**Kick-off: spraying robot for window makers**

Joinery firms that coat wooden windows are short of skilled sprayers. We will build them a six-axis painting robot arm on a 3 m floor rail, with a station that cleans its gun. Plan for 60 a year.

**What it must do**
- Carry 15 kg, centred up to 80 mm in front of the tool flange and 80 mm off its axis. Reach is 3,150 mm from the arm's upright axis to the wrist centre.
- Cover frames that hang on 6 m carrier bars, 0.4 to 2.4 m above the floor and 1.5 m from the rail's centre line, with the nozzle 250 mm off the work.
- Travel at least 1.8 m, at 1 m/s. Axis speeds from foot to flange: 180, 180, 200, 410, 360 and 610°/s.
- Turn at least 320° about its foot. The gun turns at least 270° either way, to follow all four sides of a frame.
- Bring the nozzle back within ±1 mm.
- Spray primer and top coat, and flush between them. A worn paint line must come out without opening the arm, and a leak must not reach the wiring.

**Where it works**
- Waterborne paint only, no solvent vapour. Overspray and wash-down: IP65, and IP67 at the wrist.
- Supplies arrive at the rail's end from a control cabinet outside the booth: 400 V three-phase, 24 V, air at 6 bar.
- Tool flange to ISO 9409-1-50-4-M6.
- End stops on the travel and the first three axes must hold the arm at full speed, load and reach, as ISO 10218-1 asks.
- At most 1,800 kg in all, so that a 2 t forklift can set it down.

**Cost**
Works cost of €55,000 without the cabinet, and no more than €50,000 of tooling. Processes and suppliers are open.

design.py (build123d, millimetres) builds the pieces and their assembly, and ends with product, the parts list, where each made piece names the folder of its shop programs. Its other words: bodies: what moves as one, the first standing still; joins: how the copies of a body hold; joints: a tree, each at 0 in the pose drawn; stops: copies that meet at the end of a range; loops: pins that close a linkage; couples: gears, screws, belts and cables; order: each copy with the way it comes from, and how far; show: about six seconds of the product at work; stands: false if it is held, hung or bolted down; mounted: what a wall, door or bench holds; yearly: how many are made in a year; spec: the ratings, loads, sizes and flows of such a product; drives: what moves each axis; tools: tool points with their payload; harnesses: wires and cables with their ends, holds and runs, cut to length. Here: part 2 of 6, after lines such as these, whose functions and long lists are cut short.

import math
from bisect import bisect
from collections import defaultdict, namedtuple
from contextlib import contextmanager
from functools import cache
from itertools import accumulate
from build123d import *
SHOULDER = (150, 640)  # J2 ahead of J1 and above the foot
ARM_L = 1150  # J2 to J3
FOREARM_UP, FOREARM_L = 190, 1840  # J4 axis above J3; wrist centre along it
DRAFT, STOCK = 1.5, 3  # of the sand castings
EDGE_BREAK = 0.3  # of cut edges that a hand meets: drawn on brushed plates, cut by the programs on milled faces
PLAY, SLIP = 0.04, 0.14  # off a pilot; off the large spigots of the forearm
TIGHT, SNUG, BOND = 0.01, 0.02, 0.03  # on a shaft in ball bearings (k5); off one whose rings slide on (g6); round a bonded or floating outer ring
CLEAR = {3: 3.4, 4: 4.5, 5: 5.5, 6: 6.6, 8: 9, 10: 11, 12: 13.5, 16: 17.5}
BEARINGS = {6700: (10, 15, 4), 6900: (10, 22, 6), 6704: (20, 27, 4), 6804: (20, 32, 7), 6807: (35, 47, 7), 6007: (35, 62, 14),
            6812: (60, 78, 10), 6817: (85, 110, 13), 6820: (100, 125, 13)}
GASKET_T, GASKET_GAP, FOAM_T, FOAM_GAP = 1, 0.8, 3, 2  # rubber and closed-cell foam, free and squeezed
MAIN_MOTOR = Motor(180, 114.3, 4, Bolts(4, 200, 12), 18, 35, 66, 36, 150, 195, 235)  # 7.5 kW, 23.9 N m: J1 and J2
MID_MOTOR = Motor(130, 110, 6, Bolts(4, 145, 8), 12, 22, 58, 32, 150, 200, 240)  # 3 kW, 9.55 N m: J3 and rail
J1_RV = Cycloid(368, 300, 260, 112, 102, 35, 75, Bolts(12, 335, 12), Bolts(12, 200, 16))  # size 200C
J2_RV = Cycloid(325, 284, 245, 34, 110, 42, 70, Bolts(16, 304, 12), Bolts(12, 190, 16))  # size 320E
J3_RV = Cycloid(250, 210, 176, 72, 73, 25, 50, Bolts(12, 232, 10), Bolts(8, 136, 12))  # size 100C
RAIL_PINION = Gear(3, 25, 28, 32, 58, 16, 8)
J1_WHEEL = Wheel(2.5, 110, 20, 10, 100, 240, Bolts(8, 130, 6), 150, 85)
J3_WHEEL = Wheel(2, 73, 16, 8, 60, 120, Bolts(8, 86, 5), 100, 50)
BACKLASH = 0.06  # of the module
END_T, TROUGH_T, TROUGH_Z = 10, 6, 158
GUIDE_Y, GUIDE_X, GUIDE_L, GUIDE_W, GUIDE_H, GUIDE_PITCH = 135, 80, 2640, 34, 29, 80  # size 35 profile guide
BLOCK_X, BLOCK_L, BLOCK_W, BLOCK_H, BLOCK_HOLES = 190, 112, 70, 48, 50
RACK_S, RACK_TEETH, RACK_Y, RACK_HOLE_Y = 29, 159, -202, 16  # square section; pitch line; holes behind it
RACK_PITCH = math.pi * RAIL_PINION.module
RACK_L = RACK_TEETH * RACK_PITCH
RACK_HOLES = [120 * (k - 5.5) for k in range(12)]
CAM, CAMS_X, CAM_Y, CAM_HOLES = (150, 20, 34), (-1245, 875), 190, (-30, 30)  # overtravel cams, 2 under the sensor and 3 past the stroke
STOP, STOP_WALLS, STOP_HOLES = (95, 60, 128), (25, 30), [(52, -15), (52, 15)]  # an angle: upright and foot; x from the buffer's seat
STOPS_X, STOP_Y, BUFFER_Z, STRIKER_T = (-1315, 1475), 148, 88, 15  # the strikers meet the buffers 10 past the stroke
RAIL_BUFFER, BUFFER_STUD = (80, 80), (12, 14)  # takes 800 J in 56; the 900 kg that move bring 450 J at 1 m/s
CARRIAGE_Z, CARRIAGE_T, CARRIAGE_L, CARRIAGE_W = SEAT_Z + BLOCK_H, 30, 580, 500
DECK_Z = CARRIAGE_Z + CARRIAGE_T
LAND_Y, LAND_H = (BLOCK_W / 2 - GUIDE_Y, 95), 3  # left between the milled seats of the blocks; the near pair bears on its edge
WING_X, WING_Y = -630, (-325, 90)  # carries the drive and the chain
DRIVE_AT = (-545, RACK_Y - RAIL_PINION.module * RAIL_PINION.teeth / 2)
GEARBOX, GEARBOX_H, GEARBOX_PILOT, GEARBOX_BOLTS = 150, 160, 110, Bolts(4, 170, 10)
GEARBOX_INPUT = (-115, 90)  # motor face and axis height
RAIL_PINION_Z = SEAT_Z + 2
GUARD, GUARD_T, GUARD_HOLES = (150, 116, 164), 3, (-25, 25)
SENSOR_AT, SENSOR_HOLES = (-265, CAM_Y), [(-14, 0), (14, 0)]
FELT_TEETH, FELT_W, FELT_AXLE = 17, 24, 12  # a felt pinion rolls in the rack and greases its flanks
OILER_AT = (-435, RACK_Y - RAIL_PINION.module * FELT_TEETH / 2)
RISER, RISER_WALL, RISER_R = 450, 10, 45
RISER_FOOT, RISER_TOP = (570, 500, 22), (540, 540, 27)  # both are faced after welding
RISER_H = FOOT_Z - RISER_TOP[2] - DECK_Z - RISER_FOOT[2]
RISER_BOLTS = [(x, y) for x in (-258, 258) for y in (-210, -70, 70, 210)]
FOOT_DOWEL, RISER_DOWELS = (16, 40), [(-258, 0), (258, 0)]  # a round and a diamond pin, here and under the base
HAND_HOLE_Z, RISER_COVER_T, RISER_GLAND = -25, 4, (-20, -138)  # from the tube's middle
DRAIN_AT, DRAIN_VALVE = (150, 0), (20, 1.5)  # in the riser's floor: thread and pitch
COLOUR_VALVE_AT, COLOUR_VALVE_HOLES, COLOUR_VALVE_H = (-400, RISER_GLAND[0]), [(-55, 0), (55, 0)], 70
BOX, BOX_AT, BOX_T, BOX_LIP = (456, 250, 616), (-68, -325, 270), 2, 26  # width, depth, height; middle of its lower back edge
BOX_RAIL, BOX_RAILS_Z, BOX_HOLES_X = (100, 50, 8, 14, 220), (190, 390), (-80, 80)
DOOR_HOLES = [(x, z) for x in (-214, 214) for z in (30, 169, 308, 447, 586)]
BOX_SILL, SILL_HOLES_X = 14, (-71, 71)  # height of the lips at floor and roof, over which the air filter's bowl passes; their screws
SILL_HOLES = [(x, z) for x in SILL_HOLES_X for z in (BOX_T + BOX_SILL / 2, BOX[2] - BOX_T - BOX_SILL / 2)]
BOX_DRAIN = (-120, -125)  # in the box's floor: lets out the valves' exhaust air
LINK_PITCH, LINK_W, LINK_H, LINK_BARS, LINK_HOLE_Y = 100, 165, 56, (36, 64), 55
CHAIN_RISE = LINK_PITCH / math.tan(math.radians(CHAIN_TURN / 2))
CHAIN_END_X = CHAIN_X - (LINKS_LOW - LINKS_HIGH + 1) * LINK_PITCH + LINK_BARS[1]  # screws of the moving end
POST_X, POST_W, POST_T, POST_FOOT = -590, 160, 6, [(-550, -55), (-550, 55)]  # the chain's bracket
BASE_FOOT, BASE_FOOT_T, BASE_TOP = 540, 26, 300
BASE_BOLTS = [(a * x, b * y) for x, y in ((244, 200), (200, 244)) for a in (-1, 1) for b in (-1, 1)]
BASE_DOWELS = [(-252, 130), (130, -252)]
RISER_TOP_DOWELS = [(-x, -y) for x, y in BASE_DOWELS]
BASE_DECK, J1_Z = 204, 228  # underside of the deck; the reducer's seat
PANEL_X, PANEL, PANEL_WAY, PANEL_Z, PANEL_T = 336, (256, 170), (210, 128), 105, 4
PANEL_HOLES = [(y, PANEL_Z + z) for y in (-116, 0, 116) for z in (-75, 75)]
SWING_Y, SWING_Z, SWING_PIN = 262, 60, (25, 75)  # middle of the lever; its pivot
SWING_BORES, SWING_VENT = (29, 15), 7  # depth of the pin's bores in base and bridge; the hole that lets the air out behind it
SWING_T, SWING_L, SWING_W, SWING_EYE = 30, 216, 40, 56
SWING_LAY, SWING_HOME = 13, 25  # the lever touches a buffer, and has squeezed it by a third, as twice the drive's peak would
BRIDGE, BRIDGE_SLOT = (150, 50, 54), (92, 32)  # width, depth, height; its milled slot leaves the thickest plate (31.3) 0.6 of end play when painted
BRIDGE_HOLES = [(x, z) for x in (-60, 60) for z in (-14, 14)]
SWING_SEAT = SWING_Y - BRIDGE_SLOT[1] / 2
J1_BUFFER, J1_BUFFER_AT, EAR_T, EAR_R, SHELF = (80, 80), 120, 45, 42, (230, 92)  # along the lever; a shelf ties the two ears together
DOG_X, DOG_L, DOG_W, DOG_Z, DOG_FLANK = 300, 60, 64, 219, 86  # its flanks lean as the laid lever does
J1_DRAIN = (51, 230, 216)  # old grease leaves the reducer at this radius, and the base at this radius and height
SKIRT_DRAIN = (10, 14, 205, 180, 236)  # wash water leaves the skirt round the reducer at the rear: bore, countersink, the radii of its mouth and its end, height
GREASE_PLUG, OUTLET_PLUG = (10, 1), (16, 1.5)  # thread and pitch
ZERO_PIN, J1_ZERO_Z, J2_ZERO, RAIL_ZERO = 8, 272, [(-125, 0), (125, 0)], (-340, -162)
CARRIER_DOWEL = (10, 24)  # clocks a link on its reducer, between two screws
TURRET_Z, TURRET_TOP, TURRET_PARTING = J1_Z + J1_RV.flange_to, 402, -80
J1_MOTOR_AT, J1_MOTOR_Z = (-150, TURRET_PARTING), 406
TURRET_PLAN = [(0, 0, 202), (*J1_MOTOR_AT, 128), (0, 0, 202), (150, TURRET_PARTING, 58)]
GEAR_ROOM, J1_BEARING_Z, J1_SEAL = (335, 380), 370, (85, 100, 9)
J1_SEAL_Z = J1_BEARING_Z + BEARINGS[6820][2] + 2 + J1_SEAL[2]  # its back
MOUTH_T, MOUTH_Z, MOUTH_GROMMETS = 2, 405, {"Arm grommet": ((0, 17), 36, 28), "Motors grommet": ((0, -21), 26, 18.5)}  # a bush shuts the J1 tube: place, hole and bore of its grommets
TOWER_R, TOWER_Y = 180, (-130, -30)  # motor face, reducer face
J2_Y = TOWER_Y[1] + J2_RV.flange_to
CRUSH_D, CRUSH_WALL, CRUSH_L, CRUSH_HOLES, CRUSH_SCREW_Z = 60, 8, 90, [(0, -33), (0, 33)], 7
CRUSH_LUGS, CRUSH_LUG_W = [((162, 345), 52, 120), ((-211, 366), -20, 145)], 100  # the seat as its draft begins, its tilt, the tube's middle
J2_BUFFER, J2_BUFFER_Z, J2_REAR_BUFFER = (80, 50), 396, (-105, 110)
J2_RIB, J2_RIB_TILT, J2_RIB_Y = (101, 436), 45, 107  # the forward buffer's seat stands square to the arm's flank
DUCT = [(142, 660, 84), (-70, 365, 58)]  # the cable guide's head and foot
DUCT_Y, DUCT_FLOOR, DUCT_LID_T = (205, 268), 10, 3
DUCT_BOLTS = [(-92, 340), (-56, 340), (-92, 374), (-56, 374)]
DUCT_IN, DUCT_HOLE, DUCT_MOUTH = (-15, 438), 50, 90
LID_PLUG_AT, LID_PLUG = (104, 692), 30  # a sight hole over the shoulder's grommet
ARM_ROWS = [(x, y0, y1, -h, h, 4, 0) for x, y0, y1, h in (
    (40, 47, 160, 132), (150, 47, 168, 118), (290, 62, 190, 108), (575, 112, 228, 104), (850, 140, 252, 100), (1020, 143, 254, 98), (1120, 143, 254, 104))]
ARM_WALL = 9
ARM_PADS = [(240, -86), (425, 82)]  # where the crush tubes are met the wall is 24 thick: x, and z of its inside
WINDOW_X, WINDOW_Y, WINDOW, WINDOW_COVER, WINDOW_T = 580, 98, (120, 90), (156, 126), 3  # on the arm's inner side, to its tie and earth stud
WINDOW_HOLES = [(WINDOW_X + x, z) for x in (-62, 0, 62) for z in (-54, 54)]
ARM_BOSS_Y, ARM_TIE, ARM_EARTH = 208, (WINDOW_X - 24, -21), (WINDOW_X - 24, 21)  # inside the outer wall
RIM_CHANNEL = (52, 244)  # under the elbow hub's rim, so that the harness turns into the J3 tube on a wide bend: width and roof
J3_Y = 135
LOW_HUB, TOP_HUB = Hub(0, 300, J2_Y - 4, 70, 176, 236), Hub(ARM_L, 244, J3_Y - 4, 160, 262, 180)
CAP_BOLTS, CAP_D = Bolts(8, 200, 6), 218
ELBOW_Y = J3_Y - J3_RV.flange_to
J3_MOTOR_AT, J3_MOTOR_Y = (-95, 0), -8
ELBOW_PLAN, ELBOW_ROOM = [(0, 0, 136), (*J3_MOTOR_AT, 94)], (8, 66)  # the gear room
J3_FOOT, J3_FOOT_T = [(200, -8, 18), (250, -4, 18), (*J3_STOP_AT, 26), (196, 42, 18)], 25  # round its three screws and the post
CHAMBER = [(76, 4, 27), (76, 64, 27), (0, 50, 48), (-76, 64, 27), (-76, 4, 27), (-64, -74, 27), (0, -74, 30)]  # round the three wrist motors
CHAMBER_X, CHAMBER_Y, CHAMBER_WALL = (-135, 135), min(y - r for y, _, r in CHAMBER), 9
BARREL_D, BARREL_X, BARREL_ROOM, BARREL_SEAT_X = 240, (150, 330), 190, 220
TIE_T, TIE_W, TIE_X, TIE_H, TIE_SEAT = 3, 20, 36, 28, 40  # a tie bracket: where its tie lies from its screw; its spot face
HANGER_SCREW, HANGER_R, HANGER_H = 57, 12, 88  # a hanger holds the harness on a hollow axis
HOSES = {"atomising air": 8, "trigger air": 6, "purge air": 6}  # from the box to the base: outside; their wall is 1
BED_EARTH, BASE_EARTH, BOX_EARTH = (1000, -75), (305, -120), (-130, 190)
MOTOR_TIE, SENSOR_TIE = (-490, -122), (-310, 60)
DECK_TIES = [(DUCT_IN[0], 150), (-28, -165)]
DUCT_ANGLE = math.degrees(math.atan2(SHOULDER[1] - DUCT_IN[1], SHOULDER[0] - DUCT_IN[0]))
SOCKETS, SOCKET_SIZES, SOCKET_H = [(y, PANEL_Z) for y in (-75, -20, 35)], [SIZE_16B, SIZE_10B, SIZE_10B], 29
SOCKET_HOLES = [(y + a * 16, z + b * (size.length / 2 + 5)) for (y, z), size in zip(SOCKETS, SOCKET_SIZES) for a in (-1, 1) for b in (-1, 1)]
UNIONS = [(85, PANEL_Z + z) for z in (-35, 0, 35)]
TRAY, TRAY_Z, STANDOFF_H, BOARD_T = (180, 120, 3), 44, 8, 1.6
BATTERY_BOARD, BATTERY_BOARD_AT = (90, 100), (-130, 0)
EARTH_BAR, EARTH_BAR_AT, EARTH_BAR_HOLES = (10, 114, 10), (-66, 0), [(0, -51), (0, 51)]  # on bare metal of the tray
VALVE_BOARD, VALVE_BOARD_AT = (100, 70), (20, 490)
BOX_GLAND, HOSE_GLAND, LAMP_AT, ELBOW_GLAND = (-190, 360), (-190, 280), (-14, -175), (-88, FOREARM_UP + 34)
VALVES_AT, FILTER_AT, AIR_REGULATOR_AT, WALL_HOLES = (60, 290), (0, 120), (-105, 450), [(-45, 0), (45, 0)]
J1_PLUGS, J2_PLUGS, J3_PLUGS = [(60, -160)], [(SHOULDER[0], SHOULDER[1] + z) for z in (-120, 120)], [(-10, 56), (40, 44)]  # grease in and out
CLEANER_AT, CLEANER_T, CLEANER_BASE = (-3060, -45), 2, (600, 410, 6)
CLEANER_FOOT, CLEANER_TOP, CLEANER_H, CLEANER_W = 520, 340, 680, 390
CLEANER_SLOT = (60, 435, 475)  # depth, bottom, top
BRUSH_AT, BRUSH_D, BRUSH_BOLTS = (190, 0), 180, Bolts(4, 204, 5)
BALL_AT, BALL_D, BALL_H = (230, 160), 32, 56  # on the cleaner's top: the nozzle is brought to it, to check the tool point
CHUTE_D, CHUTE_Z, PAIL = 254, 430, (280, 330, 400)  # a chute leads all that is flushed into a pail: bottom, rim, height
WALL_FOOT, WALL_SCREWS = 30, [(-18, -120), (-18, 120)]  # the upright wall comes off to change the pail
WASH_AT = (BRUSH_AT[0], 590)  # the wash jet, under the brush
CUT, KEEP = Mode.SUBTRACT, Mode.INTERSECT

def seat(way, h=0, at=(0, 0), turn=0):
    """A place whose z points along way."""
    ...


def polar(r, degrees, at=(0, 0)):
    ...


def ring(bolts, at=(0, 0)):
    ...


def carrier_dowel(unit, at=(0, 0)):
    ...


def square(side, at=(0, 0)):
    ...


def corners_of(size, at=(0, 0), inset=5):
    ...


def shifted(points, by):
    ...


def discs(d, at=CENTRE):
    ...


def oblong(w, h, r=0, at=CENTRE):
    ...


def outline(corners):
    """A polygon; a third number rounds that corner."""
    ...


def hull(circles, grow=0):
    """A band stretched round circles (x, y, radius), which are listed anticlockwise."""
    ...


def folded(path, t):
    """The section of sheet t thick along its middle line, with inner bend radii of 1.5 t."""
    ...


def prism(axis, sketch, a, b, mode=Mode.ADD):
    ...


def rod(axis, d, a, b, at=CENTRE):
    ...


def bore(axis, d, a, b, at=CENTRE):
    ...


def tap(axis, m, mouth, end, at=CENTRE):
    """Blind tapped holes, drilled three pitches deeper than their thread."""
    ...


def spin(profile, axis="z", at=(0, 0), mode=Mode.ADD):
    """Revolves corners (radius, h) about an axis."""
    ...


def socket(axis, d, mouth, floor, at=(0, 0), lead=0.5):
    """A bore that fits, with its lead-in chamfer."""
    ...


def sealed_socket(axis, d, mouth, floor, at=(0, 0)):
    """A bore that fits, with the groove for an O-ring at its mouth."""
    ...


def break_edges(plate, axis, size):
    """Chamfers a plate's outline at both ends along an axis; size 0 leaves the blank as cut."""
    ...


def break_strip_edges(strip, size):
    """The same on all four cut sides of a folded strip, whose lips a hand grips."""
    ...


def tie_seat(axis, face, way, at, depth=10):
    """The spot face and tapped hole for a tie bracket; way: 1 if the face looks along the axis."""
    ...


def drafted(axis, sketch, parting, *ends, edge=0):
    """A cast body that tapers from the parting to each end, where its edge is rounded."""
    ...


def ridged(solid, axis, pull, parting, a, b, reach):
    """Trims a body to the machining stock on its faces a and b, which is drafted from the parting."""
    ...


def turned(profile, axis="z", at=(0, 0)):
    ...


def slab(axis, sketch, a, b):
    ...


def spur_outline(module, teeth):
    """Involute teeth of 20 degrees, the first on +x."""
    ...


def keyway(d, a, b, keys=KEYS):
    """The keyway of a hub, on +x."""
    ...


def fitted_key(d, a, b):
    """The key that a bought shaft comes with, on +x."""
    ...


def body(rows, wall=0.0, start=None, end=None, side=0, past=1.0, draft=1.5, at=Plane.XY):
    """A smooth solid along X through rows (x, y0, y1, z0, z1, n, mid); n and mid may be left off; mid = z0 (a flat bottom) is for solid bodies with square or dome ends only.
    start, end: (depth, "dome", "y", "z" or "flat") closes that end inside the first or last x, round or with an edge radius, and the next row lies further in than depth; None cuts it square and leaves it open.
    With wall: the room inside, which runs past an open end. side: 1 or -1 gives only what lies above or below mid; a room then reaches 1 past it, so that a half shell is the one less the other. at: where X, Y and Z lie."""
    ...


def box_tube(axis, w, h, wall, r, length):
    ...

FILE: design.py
def make_rack():
    """The pitch line lies on x, the teeth point to -y."""
    m, slope = RAIL_PINION.module, math.tan(math.radians(20))
    gap = lambda y: RACK_PITCH / 4 + BACKLASH * m / 2 - y * slope
    with BuildPart() as p:
        prism("x", oblong(RACK_S, RACK_S, at=[(RACK_S / 2 - m, RACK_S / 2)]), 0.2 - RACK_L / 2, RACK_L / 2 - 0.2)
        with BuildSketch():
            with GridLocations(RACK_PITCH, 0, RACK_TEETH + 1, 1):
                Polygon((-gap(-m), -m), (gap(-m), -m), (gap(1.25 * m), 1.25 * m), (-gap(1.25 * m), 1.25 * m), align=None)
        extrude(amount=RACK_S, mode=CUT)
        bore("z", CLEAR[8], 0, RACK_S, [(x, RACK_HOLE_Y) for x in RACK_HOLES])
    return p.part


def make_limit_cam():
    length, w, h = CAM
    with BuildPart() as p:
        prism("y", outline([(-length / 2, 0), (length / 2, 0), (length / 2, 12), (length / 2 - 18, h), (18 - length / 2, h), (-length / 2, 12)]), -w / 2, w / 2)
        bore("z", CLEAR[6], 0, h, [(x, 0) for x in CAM_HOLES])
        bore("z", 11, h - 12, h, [(x, 0) for x in CAM_HOLES])
    return p.part


def make_stop_block(stock=0):
    """stock: left under the foot for milling."""
    (length, w, high), (upright, foot), (m, stud) = STOP, STOP_WALLS, BUFFER_STUD
    with BuildPart() as p:
        prism("y", outline([(-upright, -stock), (length - upright, -stock), (length - upright, foot), (0, foot, 12), (0, high), (-upright, high)]), -w / 2, w / 2)
        bore("z", CLEAR[12], -stock, foot, STOP_HOLES)
        tap("x", m, 0, -stud - 2, [(0, BUFFER_Z)])
    return p.part


def make_striker():
    """Welded to the carriage's edge, it meets the whole face of a buffer."""
    return slab("x", oblong(RAIL_BUFFER[0], RAIL_BUFFER[0], 4), 0, STRIKER_T)


def make_buffer(d, length):
    """Urethane on a steel plate with a stud."""
    m, stud = BUFFER_STUD
    return turned([(0, -stud), (m / 2, -stud), (m / 2, 0), (d / 2, 0), (d / 2, length, 8), (0, length)])


# ================================================================ Carriage, drive, riser, box and chain
BLOCKS = [(a * BLOCK_X, b * GUIDE_Y) for b in (-1, 1) for a in (-1, 1)]
BLOCK_BOLTS = [q for block in BLOCKS for q in square(BLOCK_HOLES, block)]


def make_carriage():
    x, y, t = CARRIAGE_L / 2, CARRIAGE_W / 2, CARRIAGE_T
    with BuildPart() as p:
        prism("z", outline([(x, -y, 20), (x, y, 20), (-x, y, 20), (-x, WING_Y[1], 15), (WING_X, WING_Y[1], 20), (WING_X, WING_Y[0], 8), (-455, WING_Y[0], 20), (-380, -y, 30)]), -LAND_H, t)
        for edge, side in zip(LAND_Y, (-1, 1)):
            prism("x", oblong(y, LAND_H, at=[(edge + side * y / 2, -LAND_H / 2)]), WING_X, x, CUT)
        socket("z", GEARBOX_PILOT, t, 0, DRIVE_AT)
        bore("z", GEARBOX_BOLTS.m, 0, t, ring(GEARBOX_BOLTS, DRIVE_AT))
        bore("z", CLEAR[8], 0, t, BLOCK_BOLTS)
        bore("z", 15, t - 10, t, BLOCK_BOLTS)
        bore("z", 16, -LAND_H, t, RISER_BOLTS + RISER_DOWELS + [OILER_AT])
        bore("z", ZERO_PIN, 0, t, [RAIL_ZERO])
        bore("z", DRAIN_VALVE[0], -LAND_H, t, [DRAIN_AT])
        tap("z", 5, t, t - 10, shifted(COLOUR_VALVE_HOLES, COLOUR_VALVE_AT))
        tap("z", 8, t, t - 18, POST_FOOT)
        tap("z", 6, t, t - 10, [MOTOR_TIE, SENSOR_TIE, (0, HANGER_SCREW)])
        tap("z", 4, 0, 10, shifted(SENSOR_HOLES, SENSOR_AT))
        tap("y", 6, WING_Y[0], WING_Y[0] + 12, [(DRIVE_AT[0] + x, t / 2) for x in GUARD_HOLES])
    return p.part


def make_rail_gearbox():
    face, high = GEARBOX_INPUT
    axis = [(0, high)]
    with BuildPart() as p:
        prism("z", oblong(GEARBOX, GEARBOX, 12), 0, 15)
        rod("z", GEARBOX_PILOT - PLAY, -12, 0)
        rod("z", 135, 15, 40)
        prism("z", oblong(140, 140, 8), 36, GEARBOX_H - 6)
        prism("z", oblong(44, 44, 12, square(140)), 15, GEARBOX_H, CUT)
        rod("z", 100, GEARBOX_H - 6, GEARBOX_H)
        prism("y", oblong(76, 20, 8, [(0, 52)]), -70, -62, CUT)
        rod("x", 96, face, -60, axis)
        prism("x", oblong(MID_MOTOR.frame, MID_MOTOR.frame, 16, axis), face, face + 20)
        bore("z", CLEAR[GEARBOX_BOLTS.m], 0, 15, ring(GEARBOX_BOLTS))
        bore("x", MID_MOTOR.pilot, face, face + 7, axis)
        bore("x", 52, face, -26, axis)
        bore("x", MID_MOTOR.bolts.m, face, face + 20, ring(MID_MOTOR.bolts, axis[0]))
        spin([(0, -12), (20.05, -12), (20.05, 2), (45, 2), (45, 40), (26, 40), (26, 125), (0, 125)], mode=CUT)
    return p.part


def make_rail_gearbox_output():
    end = RAIL_PINION_Z - DECK_Z
    with BuildPart() as p:
        spin([(0, end), (15.98, end), (15.98, -32), (20, -32), (20, 2.05), (44.9, 2.05), (44.9, 39.95), (25, 39.95), (25, 124), (0, 124)])
        fitted_key(RAIL_PINION.bore, end + 1, -33)
    return p.part


def make_rail_gearbox_input():
    with BuildPart() as p:
        rod("z", 50, 12, -GEARBOX_INPUT[0] - 26.5)
        bore("z", MID_MOTOR.shaft - PLAY, 12, MID_MOTOR.shaft_l + 2)
        keyway(MID_MOTOR.shaft, 12, MID_MOTOR.shaft_l + 2)
    return p.part


def make_pinion_guard():
    """Hangs from the carriage's edge; the origin lies between its screws."""
    w, depth, drop = GUARD
    x, front, tab, edge = (w - GUARD_T) / 2, -GUARD_T / 2, w / 2 - 12, CARRIAGE_T / 2
    with BuildPart() as p:
        prism("z", folded([(-x, depth), (-x, front), (x, front), (x, depth)], GUARD_T), -drop, -edge - 1)
        prism("y", outline([(-tab, -edge - 1), (tab, -edge - 1), (tab, edge - 1, 5), (-tab, edge - 1, 5)]), -GUARD_T, 0)
        bore("y", CLEAR[6], -GUARD_T, 0, [(x, 0) for x in GUARD_HOLES])
    return p.part


def make_guard_floor():
    (w, depth, _), r = GUARD, 2.5 * GUARD_T
    with BuildPart() as p:
        prism("z", outline([(-w / 2, depth), (-w / 2, -GUARD_T, r), (w / 2, -GUARD_T, r), (w / 2, depth)]), -GUARD_T, 0)
    return p.part


def make_lubricator():
    """A grease cartridge on an M16 stem."""
    return turned([(0, -12), (8, -12), (8, 0), (14, 0), (14, 10), (25, 22), (25, 80, 6), (0, 80)])


def make_felt_axle():
    """Screwed in under the lubricator, whose grease it leads into the felt; z = 0 at the felt's underside."""
    r, top = FELT_AXLE / 2 - 0.1, CARRIAGE_Z - RAIL_PINION_Z
    with BuildPart() as p:
        spin([(0, -2), (12, -2), (12, -0.1), (r, -0.1), (r, FELT_W + 0.1), (11, FELT_W + 0.1), (11, top), (8, top), (8, top + 14), (2, top + 14), (2, FELT_W / 4), (0, FELT_W / 4)])
        prism("z", hexagon(24), top - 10, top)
        bore("y", 3, -r, r, [(0, FELT_W / 2)])
    return p.part


def make_felt_pinion():
    with BuildPart() as p:
        prism("z", spur_outline(RAIL_PINION.module, FELT_TEETH), 0, FELT_W)
        bore("z", FELT_AXLE, 0, FELT_W)
    return p.part


def make_limit_sensor():
    with BuildPart() as p:
        prism("z", oblong(40, 26, 3), 0, 12)
        bore("z", CLEAR[4], 0, 12, SENSOR_HOLES)
        bore("z", 8, 6, 12, SENSOR_HOLES)
    return p.part


def make_riser_tube():
    """A hand hole in its far side leads to the harness's lowest tie."""
    hand_hole = (0, HAND_HOLE_Z)
    with BuildPart() as p:
        add(box_tube("z", RISER, RISER, RISER_WALL, RISER_R, RISER_H))
        bore("y", TOP_HUB.recess, 0, RISER, [hand_hole])
        bore("y", CAP_BOLTS.m, 0, RISER, ring(CAP_BOLTS, hand_hole))
        bore("x", 20, -RISER, 0, [RISER_GLAND])
    return p.part


def make_riser_cover():
    with BuildPart() as p:
        rod("z", CAP_D, 0, RISER_COVER_T)
        bore("z", CLEAR[CAP_BOLTS.m], 0, RISER_COVER_T, ring(CAP_BOLTS))
    return p.part


def make_riser_gasket():
    with BuildPart() as p:
        rod("z", CAP_D, 0, FOAM_T)
        bore("z", TOP_HUB.recess, 0, FOAM_T)
        bore("z", CLEAR[CAP_BOLTS.m], 0, FOAM_T, ring(CAP_BOLTS))
    return p.part


def make_riser_foot(edge=EDGE_BREAK):
    with BuildPart() as p:
        prism("z", oblong(*RISER_FOOT[:2], 20), 0, RISER_FOOT[2])
        break_edges(p, "z", edge)
        prism("z", oblong(400, 400, 40), 0, RISER_FOOT[2], CUT)
        bore("z", CLEAR[16], 0, RISER_FOOT[2], RISER_BOLTS)
        bore("z", FOOT_DOWEL[0], 0, RISER_FOOT[2], RISER_DOWELS)
    return p.part


def make_riser_top(edge=EDGE_BREAK):
    with BuildPart() as p:
        prism("z", oblong(*RISER_TOP[:2], 40), 0, RISER_TOP[2])
        break_edges(p, "z", edge)
        prism("z", oblong(390, 390, 60), 0, RISER_TOP[2], CUT)
        bore("z", 16, 0, RISER_TOP[2], BASE_BOLTS + RISER_TOP_DOWELS)
    return p.part


def make_tube_plug():
    w, h, wall, r, _ = BOX_RAIL
    with BuildPart() as p:
        prism("x", oblong(w - 2, h - 2, r), 0, 3)
        prism("x", oblong(w - 2 * wall + 0.2, h - 2 * wall + 0.2, r - wall) - oblong(w - 3 * wall, h - 3 * wall), -12, 0)
    return p.part


def make_box_rail():
    with BuildPart() as p:
        add(box_tube("x", *BOX_RAIL))
        bore("y", 8, -BOX_RAIL[0] / 2, 0, [(x, 0) for x in BOX_HOLES_X])
    return p.part


def make_box_shell():
    """Back, sides and lips from one sheet."""
    w, depth, high = BOX
    x, back, front = (w - BOX_T) / 2, -BOX_T / 2, BOX_T / 2 - depth
    with BuildPart() as p:
        prism("z", folded([(BOX_LIP - x, front), (-x, front), (-x, back), (x, back), (x, front), (x - BOX_LIP, front)], BOX_T), BOX_T, high - BOX_T)
        bore("y", CLEAR[8], -BOX_T, 0, [(x, z) for x in BOX_HOLES_X for z in BOX_RAILS_Z])
        bore("y", 6.4, -depth, BOX_T - depth, DOOR_HOLES)
        bore("y", 6.4, -BOX_T, 0, [q for at in (VALVES_AT, FILTER_AT, AIR_REGULATOR_AT) for q in shifted(WALL_HOLES, at)])
        bore("y", 4.2, -BOX_T, 0, corners_of(VALVE_BOARD, VALVE_BOARD_AT))
        bore("y", 8.7, -BOX_T, 0, [BOX_EARTH])
        bore("y", 25.3, -BOX_T, 0, [BOX_GLAND])
        bore("y", 40.3, -BOX_T, 0, [HOSE_GLAND])
    return p.part


def box_sheet(d, at, edge):
    """Closes the box above or below, with the hole for a fitting."""
    with BuildPart() as p:
        prism("z", oblong(*BOX[:2], 2.5 * BOX_T, [(0, -BOX[1] / 2)]), 0, BOX_T)
        break_edges(p, "z", edge)
        bore("z", d, 0, BOX_T, [at])
    return p.part


def make_box_roof(edge=EDGE_BREAK):
    return box_sheet(25.3, LAMP_AT, edge)


def make_box_floor(edge=EDGE_BREAK):
    return box_sheet(20.3, BOX_DRAIN, edge)


def make_box_lip():
    """Joins the two side lips at floor and roof, so that the door's gasket bears all round."""
    front, back = -BOX[1], BOX_T - BOX[1]
    with BuildPart() as p:
        prism("y", oblong(BOX[0] - BOX_T - 2 * BOX_LIP, BOX_SILL, at=[(0, BOX_SILL / 2)]), front, back)
        bore("y", 6.4, front, back, [(x, BOX_SILL / 2) for x in SILL_HOLES_X])
    return p.part


def make_box_door(edge=EDGE_BREAK):
    """Lies flat; y is the height on the box."""
    with BuildPart() as p:
        prism("z", oblong(BOX[0] - 6, BOX[2] - 6, 0, [(0, BOX[2] / 2)]), 0, BOX_T)
        break_edges(p, "z", edge)
        bore("z", CLEAR[5], 0, BOX_T, DOOR_HOLES + SILL_HOLES)
    return p.part


def make_door_gasket():
    middle = [(0, BOX[2] / 2)]
    with BuildPart() as p:
        prism("z", oblong(BOX[0] - 6, BOX[2] - 6, 0, middle) - oblong(BOX[0] - BOX_T - 2 * BOX_LIP, BOX[2] - 2 * (BOX_T + BOX_SILL), 0, middle), 0, FOAM_T)
        bore("z", CLEAR[5], 0, FOAM_T, DOOR_HOLES + SILL_HOLES)
    return p.part


def make_chain_link():
    """Its eye lies at the origin and its pin one pitch along x; the chain bends toward -z."""
    y, r = LINK_W / 2, LINK_H / 2
    with BuildPart() as p:
        prism("y", oblong(r + 70, LINK_H, r, [((70 - r) / 2, 0)]), y - 5, y)
        prism("y", oblong(r + 70, LINK_H, r, [(LINK_PITCH - (70 - r) / 2, 0)]), y - 10.3, y - 5.3)
        prism("y", oblong(LINK_PITCH - 2 * r - 4, LINK_H, at=[(LINK_PITCH / 2, 0)]), y - 10.3, y)
        rod("y", 20, y - 6, y, [(LINK_PITCH, 0)])
        bore("y", 20.3, y - 5, y)
        mirror(about=Plane.XZ)
        for x, z in zip(LINK_BARS, (r - 5, -r)):
            prism("z", oblong(36, LINK_W - 2, at=[(x, 0)]), z, z + 5)
            bore("z", CLEAR[6], z, z + 5, [(x, -LINK_HOLE_Y), (x, LINK_HOLE_Y)])
            prism("z", oblong(10, 6, at=[(x, -12), (x, 12)]), z, z + 5, CUT)  # for a cable tie
    return p.part


def make_chain_bracket():
    """Stands on the carriage's deck, at z = 0."""
    top = TROUGH_Z + CHAIN_RISE - DECK_Z
    with BuildPart() as p:
        prism("y", folded([(POST_X + 60, POST_T / 2), (POST_X, POST_T / 2), (POST_X, top - POST_T / 2), (POST_X - 65, top - POST_T / 2)], POST_T), -POST_W / 2, POST_W / 2)
        bore("z", CLEAR[8], 0, POST_T, POST_FOOT)
        bore("z", 6, top - POST_T, top, [(CHAIN_END_X, s * LINK_HOLE_Y) for s in (-1, 1)])
    return p.part


# ================================================================ Holders of harness and boards
def make_tie_bracket():
    low, high = TIE_T / 2, TIE_H - TIE_T / 2
    with BuildPart() as p:
        prism("y", folded([(-10, low), (16, low), (16, high), (TIE_X + 12, high)], TIE_T), -TIE_W / 2, TIE_W / 2)
        bore("z", CLEAR[6], 0, TIE_T)
        prism("z", oblong(6, 6, at=[(TIE_X, s * TIE_W / 2) for s in (-1, 1)]), 0, TIE_H, CUT)
    return p.part


def make_harness_hanger():
    low, inner, leg = TIE_T / 2, HANGER_R + TIE_T / 2, HANGER_SCREW - 16
    with BuildPart() as p:
        prism("y", folded([(HANGER_SCREW + 10, low), (leg, low), (leg, HANGER_H - 20), (inner, HANGER_H - 20), (inner, HANGER_H + 12)], TIE_T), -TIE_W / 2, TIE_W / 2)
        bore("z", CLEAR[6], 0, TIE_T, [(HANGER_SCREW, 0)])
        prism("x", oblong(6, 6, at=[(s * TIE_W / 2, HANGER_H) for s in (-1, 1)]), 0, leg, CUT)
    return p.part


def make_board_tray():
    """Stands off the inside of the connector panel, so that the battery comes out with it."""
    length, w, t = TRAY
    with BuildPart() as p:
        prism("z", outline([(0, -w / 2), (0, w / 2), (-length, w / 2, 10), (-length, -w / 2, 10)]), 0, t)
        bore("z", 4.2, 0, t, corners_of(BATTERY_BOARD, BATTERY_BOARD_AT))
        bore("z", 4, 0, t, shifted(EARTH_BAR_HOLES, EARTH_BAR_AT))
    return p.part


def bare_board(size, rivets=()):
    with BuildPart() as p:
        prism("z", oblong(*size), 0, BOARD_T)
        bore("z", 3.2, 0, BOARD_T, corners_of(size))
        if rivets:
            bore("z", 2.6, 0, BOARD_T, rivets)
    return p.part


def make_battery_board():
    return bare_board(BATTERY_BOARD, [(-4, -23.2), (8, 23.2)])  # for the cell holder


def make_valve_board():
    return bare_board(VALVE_BOARD)


# ================================================================ Gun cleaner
CLEANER_MIDDLE = (CLEANER_FOOT / 2, 0)
CLEANER_ANCHORS = corners_of(CLEANER_BASE, CLEANER_MIDDLE, 20)


def make_cleaner_base(edge=EDGE_BREAK):
    with BuildPart() as p:
        prism("z", oblong(*CLEANER_BASE[:2], 10, [CLEANER_MIDDLE]), 0, CLEANER_BASE[2])
        break_edges(p, "z", edge)
        bore("z", CLEAR[10], 0, CLEANER_BASE[2], CLEANER_ANCHORS)
        bore("z", 5, 0, CLEANER_BASE[2], WALL_SCREWS)
    return p.part


def make_cleaner_side(edge=EDGE_BREAK):
    (depth, low, high), foot = CLEANER_SLOT, CLEANER_BASE[2]
    with BuildPart() as p:
        prism("y", outline([(0, foot), (CLEANER_FOOT, foot), (CLEANER_TOP, CLEANER_H, 5), (0, CLEANER_H, 5), (0, high), (depth, high, 4), (depth, low, 4), (0, low)]), -CLEANER_T / 2, CLEANER_T / 2)
        break_edges(p, "y", edge)
    return p.part


def make_cleaner_back(edge=EDGE_BREAK):
    with BuildPart() as p:
        add(make_cleaner_side(edge))
        bore("y", 14.3, -CLEANER_T, CLEANER_T, [WASH_AT])
    return p.part


def make_cleaner_hood(edge=EDGE_BREAK):
    mid, half = CLEANER_T / 2, CLEANER_W / 2 - CLEANER_T
    with BuildPart() as p:
        prism("y", folded([(mid, CLEANER_SLOT[2]), (mid, CLEANER_H - mid), (CLEANER_TOP - mid, CLEANER_H - mid), (CLEANER_FOOT - mid, CLEANER_BASE[2] + 0.3)], CLEANER_T), -half, half)
        break_strip_edges(p, edge)
        bore("z", BRUSH_D, CLEANER_H - CLEANER_T, CLEANER_H, [BRUSH_AT])
        bore("z", CLEAR[5], CLEANER_H - CLEANER_T, CLEANER_H, ring(BRUSH_BOLTS, BRUSH_AT))
        bore("z", CLEAR[6], CLEANER_H - CLEANER_T, CLEANER_H, [BALL_AT])
    return p.part

def make_cleaner_wall(edge=EDGE_BREAK):
    """Stands on its foot in front of the pail; the slot over it vents the cabinet and is its grip."""
    mid, half, (depth, low, _), floor = CLEANER_T / 2, CLEANER_W / 2 - CLEANER_T - 1, CLEANER_SLOT, CLEANER_BASE[2]
    with BuildPart() as p:
        prism("y", folded([(-WALL_FOOT, floor + mid), (mid, floor + mid), (mid, low - mid), (depth, low - mid)], CLEANER_T), -half, half)
        break_strip_edges(p, edge)
        prism("z", oblong(2 * WALL_FOOT, 60, at=[(0, -half), (0, half)]), floor, floor + 10, CUT)  # clear of the anchors
        bore("z", CLEAR[5], floor, floor + CLEANER_T, WALL_SCREWS)
    return p.part


def make_cleaner_chute():
    """The wash jet's lance and lock nut pass through its side."""
    top = CLEANER_H - CLEANER_T
    with BuildPart() as p:
        rod("z", CHUTE_D, CHUTE_Z, top, [BRUSH_AT])
        bore("z", CHUTE_D - 2 * CLEANER_T, CHUTE_Z, top, [BRUSH_AT])
        bore("y", 24, 0, CHUTE_D, [WASH_AT])
    return p.part


# ================================================================ Base
SWING = Pos(0, SWING_Y, SWING_Z)
EARS = [SWING * Rot(0, side * SWING_LAY, 0) * seat(way, side * (SWING_W / 2 + J1_BUFFER[1]), (0, J1_BUFFER_AT)) for side, way in ((-1, "+x"), (1, "-x"))]  # the buffers' seats


@cache
def base_casting():
    with BuildPart() as p:
        add(drafted("z", oblong(BASE_FOOT, BASE_FOOT, 40), -STOCK, BASE_FOOT_T, edge=6))
        spin([(0, 0), (240, 0), (240, BASE_FOOT_T - 1), (226, BASE_FOOT_T + 12, 10), (221, 222, 14), (204, 226, 6), (202, BASE_TOP + STOCK), (0, BASE_TOP + STOCK)])
        with BuildPart():
            add(drafted("z", oblong(200, 286, 12, [(PANEL_X - 90, 0)]), -STOCK, 204, edge=6))  # connector box
            prism("z", oblong(2 * PANEL_X, BASE_FOOT), -STOCK, BASE_TOP, KEEP)
        for ear, side in zip(EARS, (1, -1)):
            add(ear * slab("z", outline([(EAR_R, -EAR_R * side, 24), (EAR_R, 40 * side, 24), (0, 112 * side), (0, 142 * side), (-125, 142 * side), (-125, -EAR_R * side)]), -EAR_T, 0))
        add(drafted("z", oblong(SHELF[0], 70, 8, [(0, SWING_SEAT + STOCK + 2 - 35)]), 0, SHELF[1]))
        add(drafted("z", oblong(44, 60, 8, [(0, 24 - J1_DRAIN[1])]), 0, J1_DRAIN[2] + 14))  # rib of the grease outlet
        with BuildPart(mode=Mode.PRIVATE) as rib:
            add(drafted("z", oblong(170, 28, 10, [(272, 0)]), 0, 216))
            prism("y", outline([(180, 0), (370, 0), (370, 130), (275, 212, 30), (180, 212)]), -20, 20, KEEP)
        with PolarLocations(0, 4, 45):
            add(rib.part)
        spin([(0, J1_Z + STOCK + 1), (188, J1_Z + STOCK + 1, 4), (190.5, BASE_TOP + STOCK), (0, BASE_TOP + STOCK)], mode=CUT)
    return p.part


@cache
def base_core():
    with BuildPart() as p:
        spin([(0, -20), (213, -20), (208, BASE_DECK + 2, 16), (135, BASE_DECK + 2), (125, BASE_DECK - STOCK), (39, BASE_DECK - STOCK), (39, J1_Z + STOCK + 1), (0, J1_Z + STOCK + 1)])
        prism("x", oblong(250, 172, 12, [(0, PANEL_Z - 1)]), 120, PANEL_X - 20)
        prism("x", oblong(*PANEL_WAY, 12, [(0, PANEL_Z)]), 120, PANEL_X + 30)
    return p.part


def make_base():
    (inner, outer, z), way, (drain, sink, mouth, end, height) = J1_DRAIN, (OUTLET_PLUG[0] - OUTLET_PLUG[1]) / 2, SKIRT_DRAIN
    with BuildPart() as p:
        add(base_casting())
        add(base_core(), mode=CUT)
        prism("z", oblong(800, 800), -10, 0, CUT)
        bore("z", 420, BASE_TOP, BASE_TOP + 10)
        socket("z", J1_RV.output, J1_Z + STOCK + 1, J1_Z)
        socket("z", J1_WHEEL.tube, J1_Z, BASE_DECK - 10)
        bore("z", 270, BASE_DECK - 10, BASE_DECK)
        bore("z", CLEAR[16], BASE_DECK, J1_Z, ring(J1_RV.output_bolts))
        bore("z", CLEAR[16], 0, BASE_FOOT_T, BASE_BOLTS)
        bore("z", 28, BASE_FOOT_T - 2, BASE_FOOT_T + 1, BASE_BOLTS)
        bore("z", FOOT_DOWEL[0], 0, BASE_FOOT_T, BASE_DOWELS)
        bore("z", CARRIER_DOWEL[0], BASE_DECK, J1_Z, carrier_dowel(J1_RV))
        bore("x", ZERO_PIN, 180, 210, [(0, J1_ZERO_Z)])
        spin([(0, -mouth), (sink / 2, -mouth), (drain / 2, (sink - drain) / 2 - mouth), (drain / 2, -end), (0, 0.3 * drain - end)], "x", (0, height), CUT)
        bore("z", 7, z, J1_Z, [(0, -inner)])
        spin([(0, -outer - 1), (way, -outer - 1), (way, -inner), (0, 0.6 * way - inner)], "y", (0, z), CUT)
        bore("y", OUTLET_PLUG[0], -outer - 1, 12 - outer, [(0, z)])
        tap("x", 6, PANEL_X, PANEL_X - 12, PANEL_HOLES)
        prism("y", oblong(BRIDGE[0] + 30, 80, 20, [(0, SWING_Z + 10)]), SWING_SEAT, SWING_Y, CUT)
        socket("y", SWING_PIN[0], SWING_SEAT, SWING_SEAT - SWING_BORES[0], (0, SWING_Z))
        bore("y", SWING_VENT, 200, SWING_SEAT, [(0, SWING_Z)])
        tap("y", 12, SWING_SEAT, SWING_SEAT - 24, shifted(BRIDGE_HOLES, (0, SWING_Z)))
        for ear in EARS:
            add(ear * slab("z", discs(BUFFER_STUD[0]), -EAR_T, 0), mode=CUT)
        bore("z", 6, PANEL_Z, BASE_DECK, [BASE_EARTH])
    return p.part


def make_connector_panel():
    with BuildPart() as p:
        prism("x", oblong(*PANEL, 8, [(0, PANEL_Z)]), 0, PANEL_T)
        bore("x", CLEAR[6], 0, PANEL_T, PANEL_HOLES)
        for at, size in zip(SOCKETS, SOCKET_SIZES):
            prism("x", oblong(35, size.length - 8, 2, [at]), 0, PANEL_T, CUT)
        bore("x", 4, 0, PANEL_T, SOCKET_HOLES)
        for at, d in zip(UNIONS, HOSES.values()):
            bore("x", d + 6.3, 0, PANEL_T, [at])
    return p.part


def make_stop_lever():
    with BuildPart() as p:
        prism("y", oblong(SWING_W, SWING_L + SWING_W, SWING_W / 2, [(0, SWING_L / 2)]), -SWING_T / 2, SWING_T / 2)
        rod("y", SWING_EYE, -SWING_T / 2, SWING_T / 2)
        bore("y", SWING_PIN[0] + 0.5, -SWING_T, SWING_T)
    return p.part


def make_stop_bridge():
    """Straddles the lever and carries the outer end of its pin."""
    (w, depth, h), (slot, gap) = BRIDGE, BRIDGE_SLOT
    with BuildPart() as p:
        prism("y", oblong(w, h), 0, depth)
        prism("y", oblong(slot, h), 0, gap, CUT)
        socket("y", SWING_PIN[0] + 0.1, gap, gap + SWING_BORES[1])
        bore("y", CLEAR[12], 0, depth, BRIDGE_HOLES)
    return p.part


def make_panel_gasket():
    with BuildPart() as p:
        prism("x", oblong(*PANEL, 8, [(0, PANEL_Z)]) - oblong(*PANEL_WAY, 12, [(0, PANEL_Z)]), 0, FOAM_T)
        bore("x", CLEAR[6], 0, FOAM_T, PANEL_HOLES)
    return p.part


def cable_tube(d, length):
    """Guards the harness in a hollow reducer; bonded in, tight against grease, at z = 0."""
    r, inner = (d - PLAY) / 2, d / 2 - 3.5
    return turned([(inner + 1, 0), (r - 0.5, 0), (r, 1.5), (r, length - 1.5), (r - 0.5, length), (inner + 1, length), (inner, length - 1), (inner, 1)])


def make_j1_cable_tube():
    return cable_tube(J1_WHEEL.tube, J1_SEAL_Z - 2 - BASE_DECK)


def make_j3_cable_tube():
    return cable_tube(J3_WHEEL.tube, TOP_HUB.floor)


# ================================================================ Turret
J2_SEATS = [Pos(J2_RIB[0], TURRET_PARTING, J2_RIB[1]) * Rot(0, J2_RIB_TILT, 0) * Rot(-DRAFT, 0, 0) * Pos(0, J2_RIB_Y - TURRET_PARTING, 0), Pos(*J2_REAR_BUFFER, J2_BUFFER_Z)]
CRUSH_SEATS = [Pos(x, start, z) * Rot(0, tilt, 0) * Rot(-DRAFT, 0, 0) * Pos(0, y - start, 0) for ((x, z), tilt, y), start in zip(CRUSH_LUGS, (CRUSH_LUGS[0][2] + CRUSH_LUG_W / 2, TURRET_PARTING))]


@cache
def turret_casting():
    fall = math.tan(math.radians(1.1))
    with BuildPart() as deck:
        prism("z", hull(TURRET_PLAN), TURRET_Z - STOCK, TURRET_TOP + 0.5)
        fillet(deck.edges().group_by(Axis.Z)[-1], 16)
        prism("x", outline([(-400, 0), (400, 0), *((TURRET_PARTING + y, TURRET_TOP - abs(y) * fall) for y in (300, 0, -300))]), -400, 400, KEEP)
    with BuildPart() as p:
        add(deck.part)
        add(drafted("y", hull([(*SHOULDER, TOWER_R), (60, 380, 40), (166, 370, 40)]), TURRET_PARTING, TOWER_Y[0] + 4, TOWER_Y[1] - 6, edge=12))
        add(drafted("y", discs(J2_RV.flange + 12, [SHOULDER]), TURRET_PARTING, TOWER_Y[1] + STOCK))
        add(drafted("y", oblong(196, 196, 26, [SHOULDER]), TURRET_PARTING, TOWER_Y[0] - STOCK))
        for face, floor in ((TOWER_Y[0], TURRET_PARTING - 14), (TOWER_Y[1], TURRET_PARTING + 14)):  # pockets in the neck
            add(drafted("y", oblong(170, 44, 18, [(125, 436)]), face, floor, edge=8), mode=CUT)
            add(drafted("y", discs(44, [(30, 490)]), face, floor, edge=8), mode=CUT)
        motor_pad = hull(shifted([(72, 72, 22), (-72, 72, 22), (-74, 0, 22), (-72, -72, 22), (72, -72, 22), (74, 0, 22)], J1_MOTOR_AT))
        add(ridged(slab("z", motor_pad, GEAR_ROOM[1], J1_MOTOR_Z + 10), "z", "y", TURRET_PARTING, 0, J1_MOTOR_Z, 95))
        add(drafted("y", oblong(80, 74, 14, [(-74, 355)]), 110, DUCT_Y[0] + STOCK))  # pad of the cable guide
        crest, toe = (polar(r, -J2_RIB_TILT, J2_RIB) for r in (-50, 50))
        add(drafted("y", outline([(48, 382, 8), (toe[0], 382, 8), (*toe, 8), (*crest, 8), (48, crest[1] - 18, 8)]), TURRET_PARTING, J2_RIB_Y + 42))  # rib of the forward buffer
        add(drafted("y", oblong(144, 56, 8, [(DOG_X - 69, 334)]), TURRET_PARTING, DOG_W / 2, TURRET_PARTING - 10))  # nose of the stop dog
        flank = [(DOG_W / 2 - DOG_FLANK * math.tan(math.radians(SWING_LAY)), DOG_Z), (DOG_W / 2, DOG_Z + DOG_FLANK), (DOG_W / 2, 336)]
        prism("x", outline(flank + [(-y, z) for y, z in flank[::-1]]), DOG_X - DOG_L, DOG_X)
        (front, front_tilt, front_y), (rear, rear_tilt, rear_y) = CRUSH_LUGS
        upper, lower = (polar(r, -front_tilt, front) for r in (-32, 42))
        add(drafted("y", outline([(70, TURRET_Z - 8), (lower[0], TURRET_Z - 8), (lower[0], 378), (70, 378, 8)]), TURRET_PARTING, front_y + CRUSH_LUG_W / 2))  # lugs of the crush tubes
        add(drafted("y", outline([(*upper, 8), lower, (230, lower[1]), (230, 420), (upper[0], 420)]), front_y + CRUSH_LUG_W / 2, front_y - CRUSH_LUG_W / 2 - 10), mode=CUT)
        lower, upper = (polar(r, -rear_tilt, rear) for r in (-34, 70))
        add(drafted("y", outline([(lower[0], TURRET_Z - 8), (-90, TURRET_Z - 8), (-90, upper[1]), (*upper, 20), (*lower, 10)]), TURRET_PARTING, rear_y + CRUSH_LUG_W / 2))
    return p.part


@cache
def turret_cores():
    with BuildPart() as gears:
        prism("z", hull(TURRET_PLAN, -20), *GEAR_ROOM)
        fillet(gears.edges().filter_by(Plane.XY), 6)
        bore("z", 156, J1_BEARING_Z - STOCK, GEAR_ROOM[1])
        bore("z", J2_BUFFER[0], J2_BUFFER_Z - 27, GEAR_ROOM[1], [J2_REAR_BUFFER])
        prism("z", oblong(130, 150, 10, [(155, 115)]) - discs(J1_RV.pilot + 4), *GEAR_ROOM, CUT)  # solid behind the forward crush tube
        rod("z", J1_RV.pilot - 2 * STOCK, TURRET_Z - 30, GEAR_ROOM[0] + 1)
        rod("z", J1_WHEEL.tube - 2 * STOCK, GEAR_ROOM[0], J1_MOTOR_Z + 20)
        rod("z", MAIN_MOTOR.pilot - 2 * STOCK, GEAR_ROOM[0] + 10, J1_MOTOR_Z + 20, [J1_MOTOR_AT])
    with BuildPart() as reducer:
        spin([(0, TOWER_Y[0] - STOCK), (54, TOWER_Y[0] - STOCK), (54, TOWER_Y[0] + 26), (J2_RV.pilot / 2 - STOCK, TOWER_Y[0] + 26, 12), (J2_RV.pilot / 2 - STOCK, 0), (0, 0)], "y", SHOULDER)
    return gears.part, reducer.part


def make_turret():
    (_, outer, width), (m, stud) = BEARINGS[6820], BUFFER_STUD
    with BuildPart() as p:
        add(turret_casting())
        add(list(turret_cores()), mode=CUT)
        prism("z", oblong(540, 460, at=[(-50, 0)]), TURRET_Z - 20, TURRET_Z, CUT)
        socket("z", J1_RV.pilot, TURRET_Z, GEAR_ROOM[0] + 1, lead=1)
        tap("z", 12, TURRET_Z, TURRET_Z + 20, ring(J1_RV.case_bolts))
        bore("z", 160, J1_BEARING_Z - 10, J1_BEARING_Z)
        socket("z", outer + BOND, J1_BEARING_Z, J1_BEARING_Z + width)
        bore("z", 112, J1_BEARING_Z, J1_BEARING_Z + width + 2)
        bore("z", J1_SEAL[1], J1_BEARING_Z, J1_SEAL_Z + MOUTH_T)
        bore("z", J1_WHEEL.tube + 3, J1_BEARING_Z, J1_MOTOR_Z + 10)
        prism("z", oblong(200, 200, at=[J1_MOTOR_AT]), J1_MOTOR_Z, J1_MOTOR_Z + 10, CUT)
        sealed_socket("z", MAIN_MOTOR.pilot, J1_MOTOR_Z, GEAR_ROOM[1] - 1, J1_MOTOR_AT)
        tap("z", 12, J1_MOTOR_Z, J1_MOTOR_Z - 15, ring(MAIN_MOTOR.bolts, J1_MOTOR_AT))
        bore("z", J2_BUFFER[0] + 2, J2_BUFFER_Z, TURRET_TOP, [J2_REAR_BUFFER])
        tap("z", m, J2_BUFFER_Z, J2_BUFFER_Z - stud - 2, [J2_REAR_BUFFER])
        add(J2_SEATS[0] * turned([(0, 1), (m / 2, 1), (m / 2, -stud - 2), (5.1, -stud - 2), (5.1, -stud - 7), (0, -stud - 7)]), mode=CUT)
        for place in CRUSH_SEATS:
            add([place * turned([(0, 1), (3, 1), (3, -11), (2.5, -11), (2.5, -14), (0, -14)], at=at) for at in CRUSH_HOLES], mode=CUT)
        bore("z", 10, GEAR_ROOM[1] - 3, TURRET_TOP, J1_PLUGS)
        tie_seat("z", J2_BUFFER_Z, 1, DECK_TIES)
        bore("y", 10, TOWER_Y[0], TURRET_PARTING, J2_PLUGS)
        bore("y", 2 * TOWER_R, TOWER_Y[1], TOWER_Y[1] + 10, [SHOULDER])
        socket("y", J2_RV.pilot, TOWER_Y[1], J2_Y - J2_RV.length - 2, SHOULDER, 1)
        tap("y", 12, TOWER_Y[1], TOWER_Y[1] - 26, ring(J2_RV.case_bolts, SHOULDER))
        bore("y", 280, TOWER_Y[0] - 10, TOWER_Y[0], [SHOULDER])
        sealed_socket("y", MAIN_MOTOR.pilot, TOWER_Y[0], TURRET_PARTING, SHOULDER)
        tap("y", 12, TOWER_Y[0], TOWER_Y[0] + 15, ring(MAIN_MOTOR.bolts, SHOULDER))
        prism("y", oblong(100, 100, at=[(-74, 355)]), DUCT_Y[0], DUCT_Y[0] + 10, CUT)
        tap("y", 10, DUCT_Y[0], DUCT_Y[0] - 18, DUCT_BOLTS)
        prism("x", oblong(200, 90, at=[(-30, 340)]), DOG_X, DOG_X + 10, CUT)
        bore("x", ZERO_PIN, DOG_X - DOG_L, DOG_X, [(0, J1_ZERO_Z)])
    return p.part


def make_j1_mouth_bush():
    """Bonded in the turret, it turns with the harness and stands proud of the deck; the sleeves, potted inside, pass it in greased lips."""
    rim, r, inner, step = J1_SEAL[1] / 2 - 1, (J1_WHEEL.tube + 3 - PLAY) / 2, J1_WHEEL.tube / 2 - 2, J1_SEAL_Z + MOUTH_T
    with BuildPart() as p:
        spin([(0, MOUTH_Z - MOUTH_T), (inner, MOUTH_Z - MOUTH_T), (inner, J1_SEAL_Z), (rim, J1_SEAL_Z), (rim, step), (r, step), (r, MOUTH_Z - 1), (r - 1, MOUTH_Z), (0, MOUTH_Z)])
        for at, hole, _ in MOUTH_GROMMETS.values():
            bore("z", hole, J1_SEAL_Z, MOUTH_Z, [at])
    return p.part


def make_crush_tube():
    """Lies on z = 0; its two screws go in through its upper wall."""
    axis = [(0, CRUSH_D / 2)]
    with BuildPart() as p:
        rod("y", CRUSH_D, -CRUSH_L / 2, CRUSH_L / 2, axis)
        bore("y", CRUSH_D - 2 * CRUSH_WALL, -CRUSH_L / 2, CRUSH_L / 2, axis)
        bore("z", CLEAR[6], 0, CRUSH_D, CRUSH_HOLES)
        bore("z", 11, CRUSH_SCREW_Z, CRUSH_D, CRUSH_HOLES)
    return p.part


DUCT_TIE = polar(75, DUCT_ANGLE, DUCT_IN)
DUCT_LID_HOLES = [polar(r - 8, a, (x, y)) for (x, y, r), angles in zip(DUCT, ((-40, 53, 146), (146, -40))) for a in angles]


@cache
def cable_guide_casting():
    inner, outer = DUCT_Y
    with BuildPart() as p:
        add(drafted("y", hull(DUCT, 2), inner - STOCK, outer + STOCK))
        with BuildPart(mode=CUT):
            add(drafted("y", hull(DUCT, -6), outer + STOCK, inner + DUCT_FLOOR + 1, edge=5))
            add(drafted("y", discs(18, DUCT_LID_HOLES), inner, outer + STOCK), mode=CUT)
    return p.part


def make_cable_guide():
    """Leads the harness from the turret to the shoulder's axis."""
    inner, outer = DUCT_Y
    with BuildPart() as p:
        add(cable_guide_casting())
        prism("y", hull(DUCT, 10), inner, outer, KEEP)
        bore("y", DUCT_HOLE, inner, inner + 20, [DUCT_IN])
        bore("y", DUCT_MOUTH, inner, inner + 20, [SHOULDER])
        bore("y", CLEAR[10], inner, inner + 20, DUCT_BOLTS)
        bore("y", 18, inner + DUCT_FLOOR, inner + 20, DUCT_BOLTS)
        tap("y", 5, outer, outer - 12, DUCT_LID_HOLES)
        tie_seat("y", inner + DUCT_FLOOR, 1, [DUCT_TIE])
    return p.part


def make_guide_lid(edge=EDGE_BREAK):
    with BuildPart() as p:
        prism("y", hull(DUCT), 0, DUCT_LID_T)
        break_edges(p, "y", edge)
        bore("y", CLEAR[5], 0, DUCT_LID_T, DUCT_LID_HOLES)
        bore("y", LID_PLUG, 0, DUCT_LID_T, [LID_PLUG_AT])
    return p.part


# ================================================================ Upper arm
@cache
def upper_arm_casting():
    with BuildPart() as p:
        add(body(ARM_ROWS))
        for hub in (LOW_HUB, TOP_HUB):
            r = hub.d / 2
            barrel = turned([(0, hub.inner - 8), (r, hub.inner - 8), (r, hub.outer - 12, 20), (r - 20, hub.outer + 8), (0, hub.outer + 8)], "y", (hub.x, 0))
            add(ridged(barrel, "y", "z", 0, hub.inner, hub.outer, r))
        (w, h), r = WINDOW_COVER, 14
        frame = hull([(WINDOW_X + a * (w / 2 - r + 1 + 2 * (not b)), a * b * (h / 2 - r + 1), r) for a in (1, -1) for b in (-1, 0, 1)])
        add(ridged(slab("y", frame, WINDOW_Y - 10, WINDOW_Y + 45), "y", "z", 0, WINDOW_Y, ARM_BOSS_Y, h / 2))
    return p.part


@cache
def upper_arm_core():
    with BuildPart() as p:
        add(body(ARM_ROWS, ARM_WALL))
        prism("x", oblong(800, 400), 85, ARM_L - 62, KEEP)
        for hub in (LOW_HUB, TOP_HUB):
            bore("y", hub.recess + 24, 0, hub.floor + STOCK + 6, [(hub.x, 0)])
            bore("y", hub.recess + 44, hub.outer - 26, hub.outer, [(hub.x, 0)])
            spin([(0, hub.floor + STOCK), (hub.recess / 2, hub.floor + STOCK, 4), (hub.recess / 2, hub.outer + 30), (0, hub.outer + 30)], "y", (hub.x, 0))
        prism("x", oblong(40, RIM_CHANNEL[0], 8, [(RIM_CHANNEL[1] - 20, 0)]), ARM_L - TOP_HUB.d / 2, ARM_L)
        for x, z in ARM_PADS:
            prism("y", outline([(x - 110, 1.5 * z), (x - 35, z, 40), (x + 35, z, 40), (x + 110, 1.5 * z)]), 0, 300, CUT)
        prism("y", hull([(*ARM_TIE, 26), (*ARM_EARTH, 26)]), ARM_BOSS_Y - STOCK, 300, CUT)
        prism("y", oblong(*WINDOW, 15, [(WINDOW_X, 0)]), WINDOW_Y - 30, WINDOW_Y + 60)
    return p.part


def make_upper_arm():
    with BuildPart() as p:
        add(upper_arm_casting())
        add(upper_arm_core(), mode=CUT)
        for hub, unit in zip((LOW_HUB, TOP_HUB), (J2_RV, J3_RV)):
            at, m = (hub.x, 0), unit.output_bolts.m
            bore("y", hub.d + 10, hub.inner - 10, hub.inner, [at])
            bore("y", hub.d + 10, hub.outer, hub.outer + 10, [at])
            socket("y", unit.output, hub.inner, hub.inner + 4, at)
            bore("y", CLEAR[m], hub.inner, hub.floor, ring(unit.output_bolts, at))
            bore("y", hub.recess - 14, hub.floor, hub.floor + STOCK + 1, [at])
            bore("y", CARRIER_DOWEL[0], hub.inner, hub.floor, carrier_dowel(unit, at))
        socket("y", J3_WHEEL.tube, J3_Y, TOP_HUB.floor + 10, (ARM_L, 0))
        tap("y", CAP_BOLTS.m, TOP_HUB.outer, TOP_HUB.outer - 14, ring(CAP_BOLTS, (ARM_L, 0)))
        bore("y", ZERO_PIN, LOW_HUB.outer - 12, LOW_HUB.outer, J2_ZERO)
        prism("y", oblong(WINDOW_COVER[0] + 10, WINDOW_COVER[1] + 10, at=[(WINDOW_X, 0)]), WINDOW_Y - 10, WINDOW_Y, CUT)
        tap("y", 5, WINDOW_Y, WINDOW_Y + 10, WINDOW_HOLES)
        tie_seat("y", ARM_BOSS_Y, -1, [ARM_TIE, ARM_EARTH], 11)
    return p.part


def make_arm_cover():
    with BuildPart() as p:
        prism("y", oblong(*WINDOW_COVER, 14, [(WINDOW_X, 0)]), -WINDOW_T, 0)
        bore("y", CLEAR[5], -WINDOW_T, 0, WINDOW_HOLES)
    return p.part


def make_arm_gasket():
    with BuildPart() as p:
        prism("y", oblong(*WINDOW_COVER, 14, [(WINDOW_X, 0)]) - oblong(*WINDOW, 15, [(WINDOW_X, 0)]), -GASKET_T, 0)
        bore("y", CLEAR[5], -GASKET_T, 0, WINDOW_HOLES)
    return p.part


def make_elbow_cap():
    r, pilot = CAP_D / 2, TOP_HUB.recess / 2 - 2
    with BuildPart() as p:
        spin([(0, -3), (pilot - 1, -3), (pilot, -2), (pilot, 0), (r, 0), (r, 4), (r - 1, 5), (pilot + 2, 5), (pilot - 8, 9), (0, 9)])
        bore("z", CLEAR[CAP_BOLTS.m], 0, 5, ring(CAP_BOLTS))
    return p.part


# ================================================================ Elbow
ON_FOREARM = (0, FOREARM_UP)


@cache
def elbow_casting():
    rear, front = CHAMBER_X
    with BuildPart() as p:
        add(ridged(slab("x", hull(shifted(CHAMBER, ON_FOREARM)), rear - 10, front - 10), "x", "y", 0, rear, front, 104))
        add(ridged(slab("x", discs(BARREL_D, [ON_FOREARM]), front - 40, front + 10), "x", "y", 0, front - 24, front, BARREL_D / 2))
        add(drafted("y", hull(ELBOW_PLAN), 0, -4, ELBOW_Y - 6, edge=10))
        add(drafted("y", discs(J3_RV.flange + 12), 0, ELBOW_Y + STOCK))
        add(drafted("y", hull([(40, -25, 82), (215, 17, 42)]), 0, -3, ELBOW_Y - 7, edge=8))  # horn of the J3 stop
        add(drafted("y", hull(J3_FOOT, -1), 0, -4, ELBOW_Y + STOCK))
        add(drafted("y", oblong(216, 136, 18, [(J3_MOTOR_AT[0] + 40, 0)]), 0, J3_MOTOR_Y - STOCK))
    return p.part
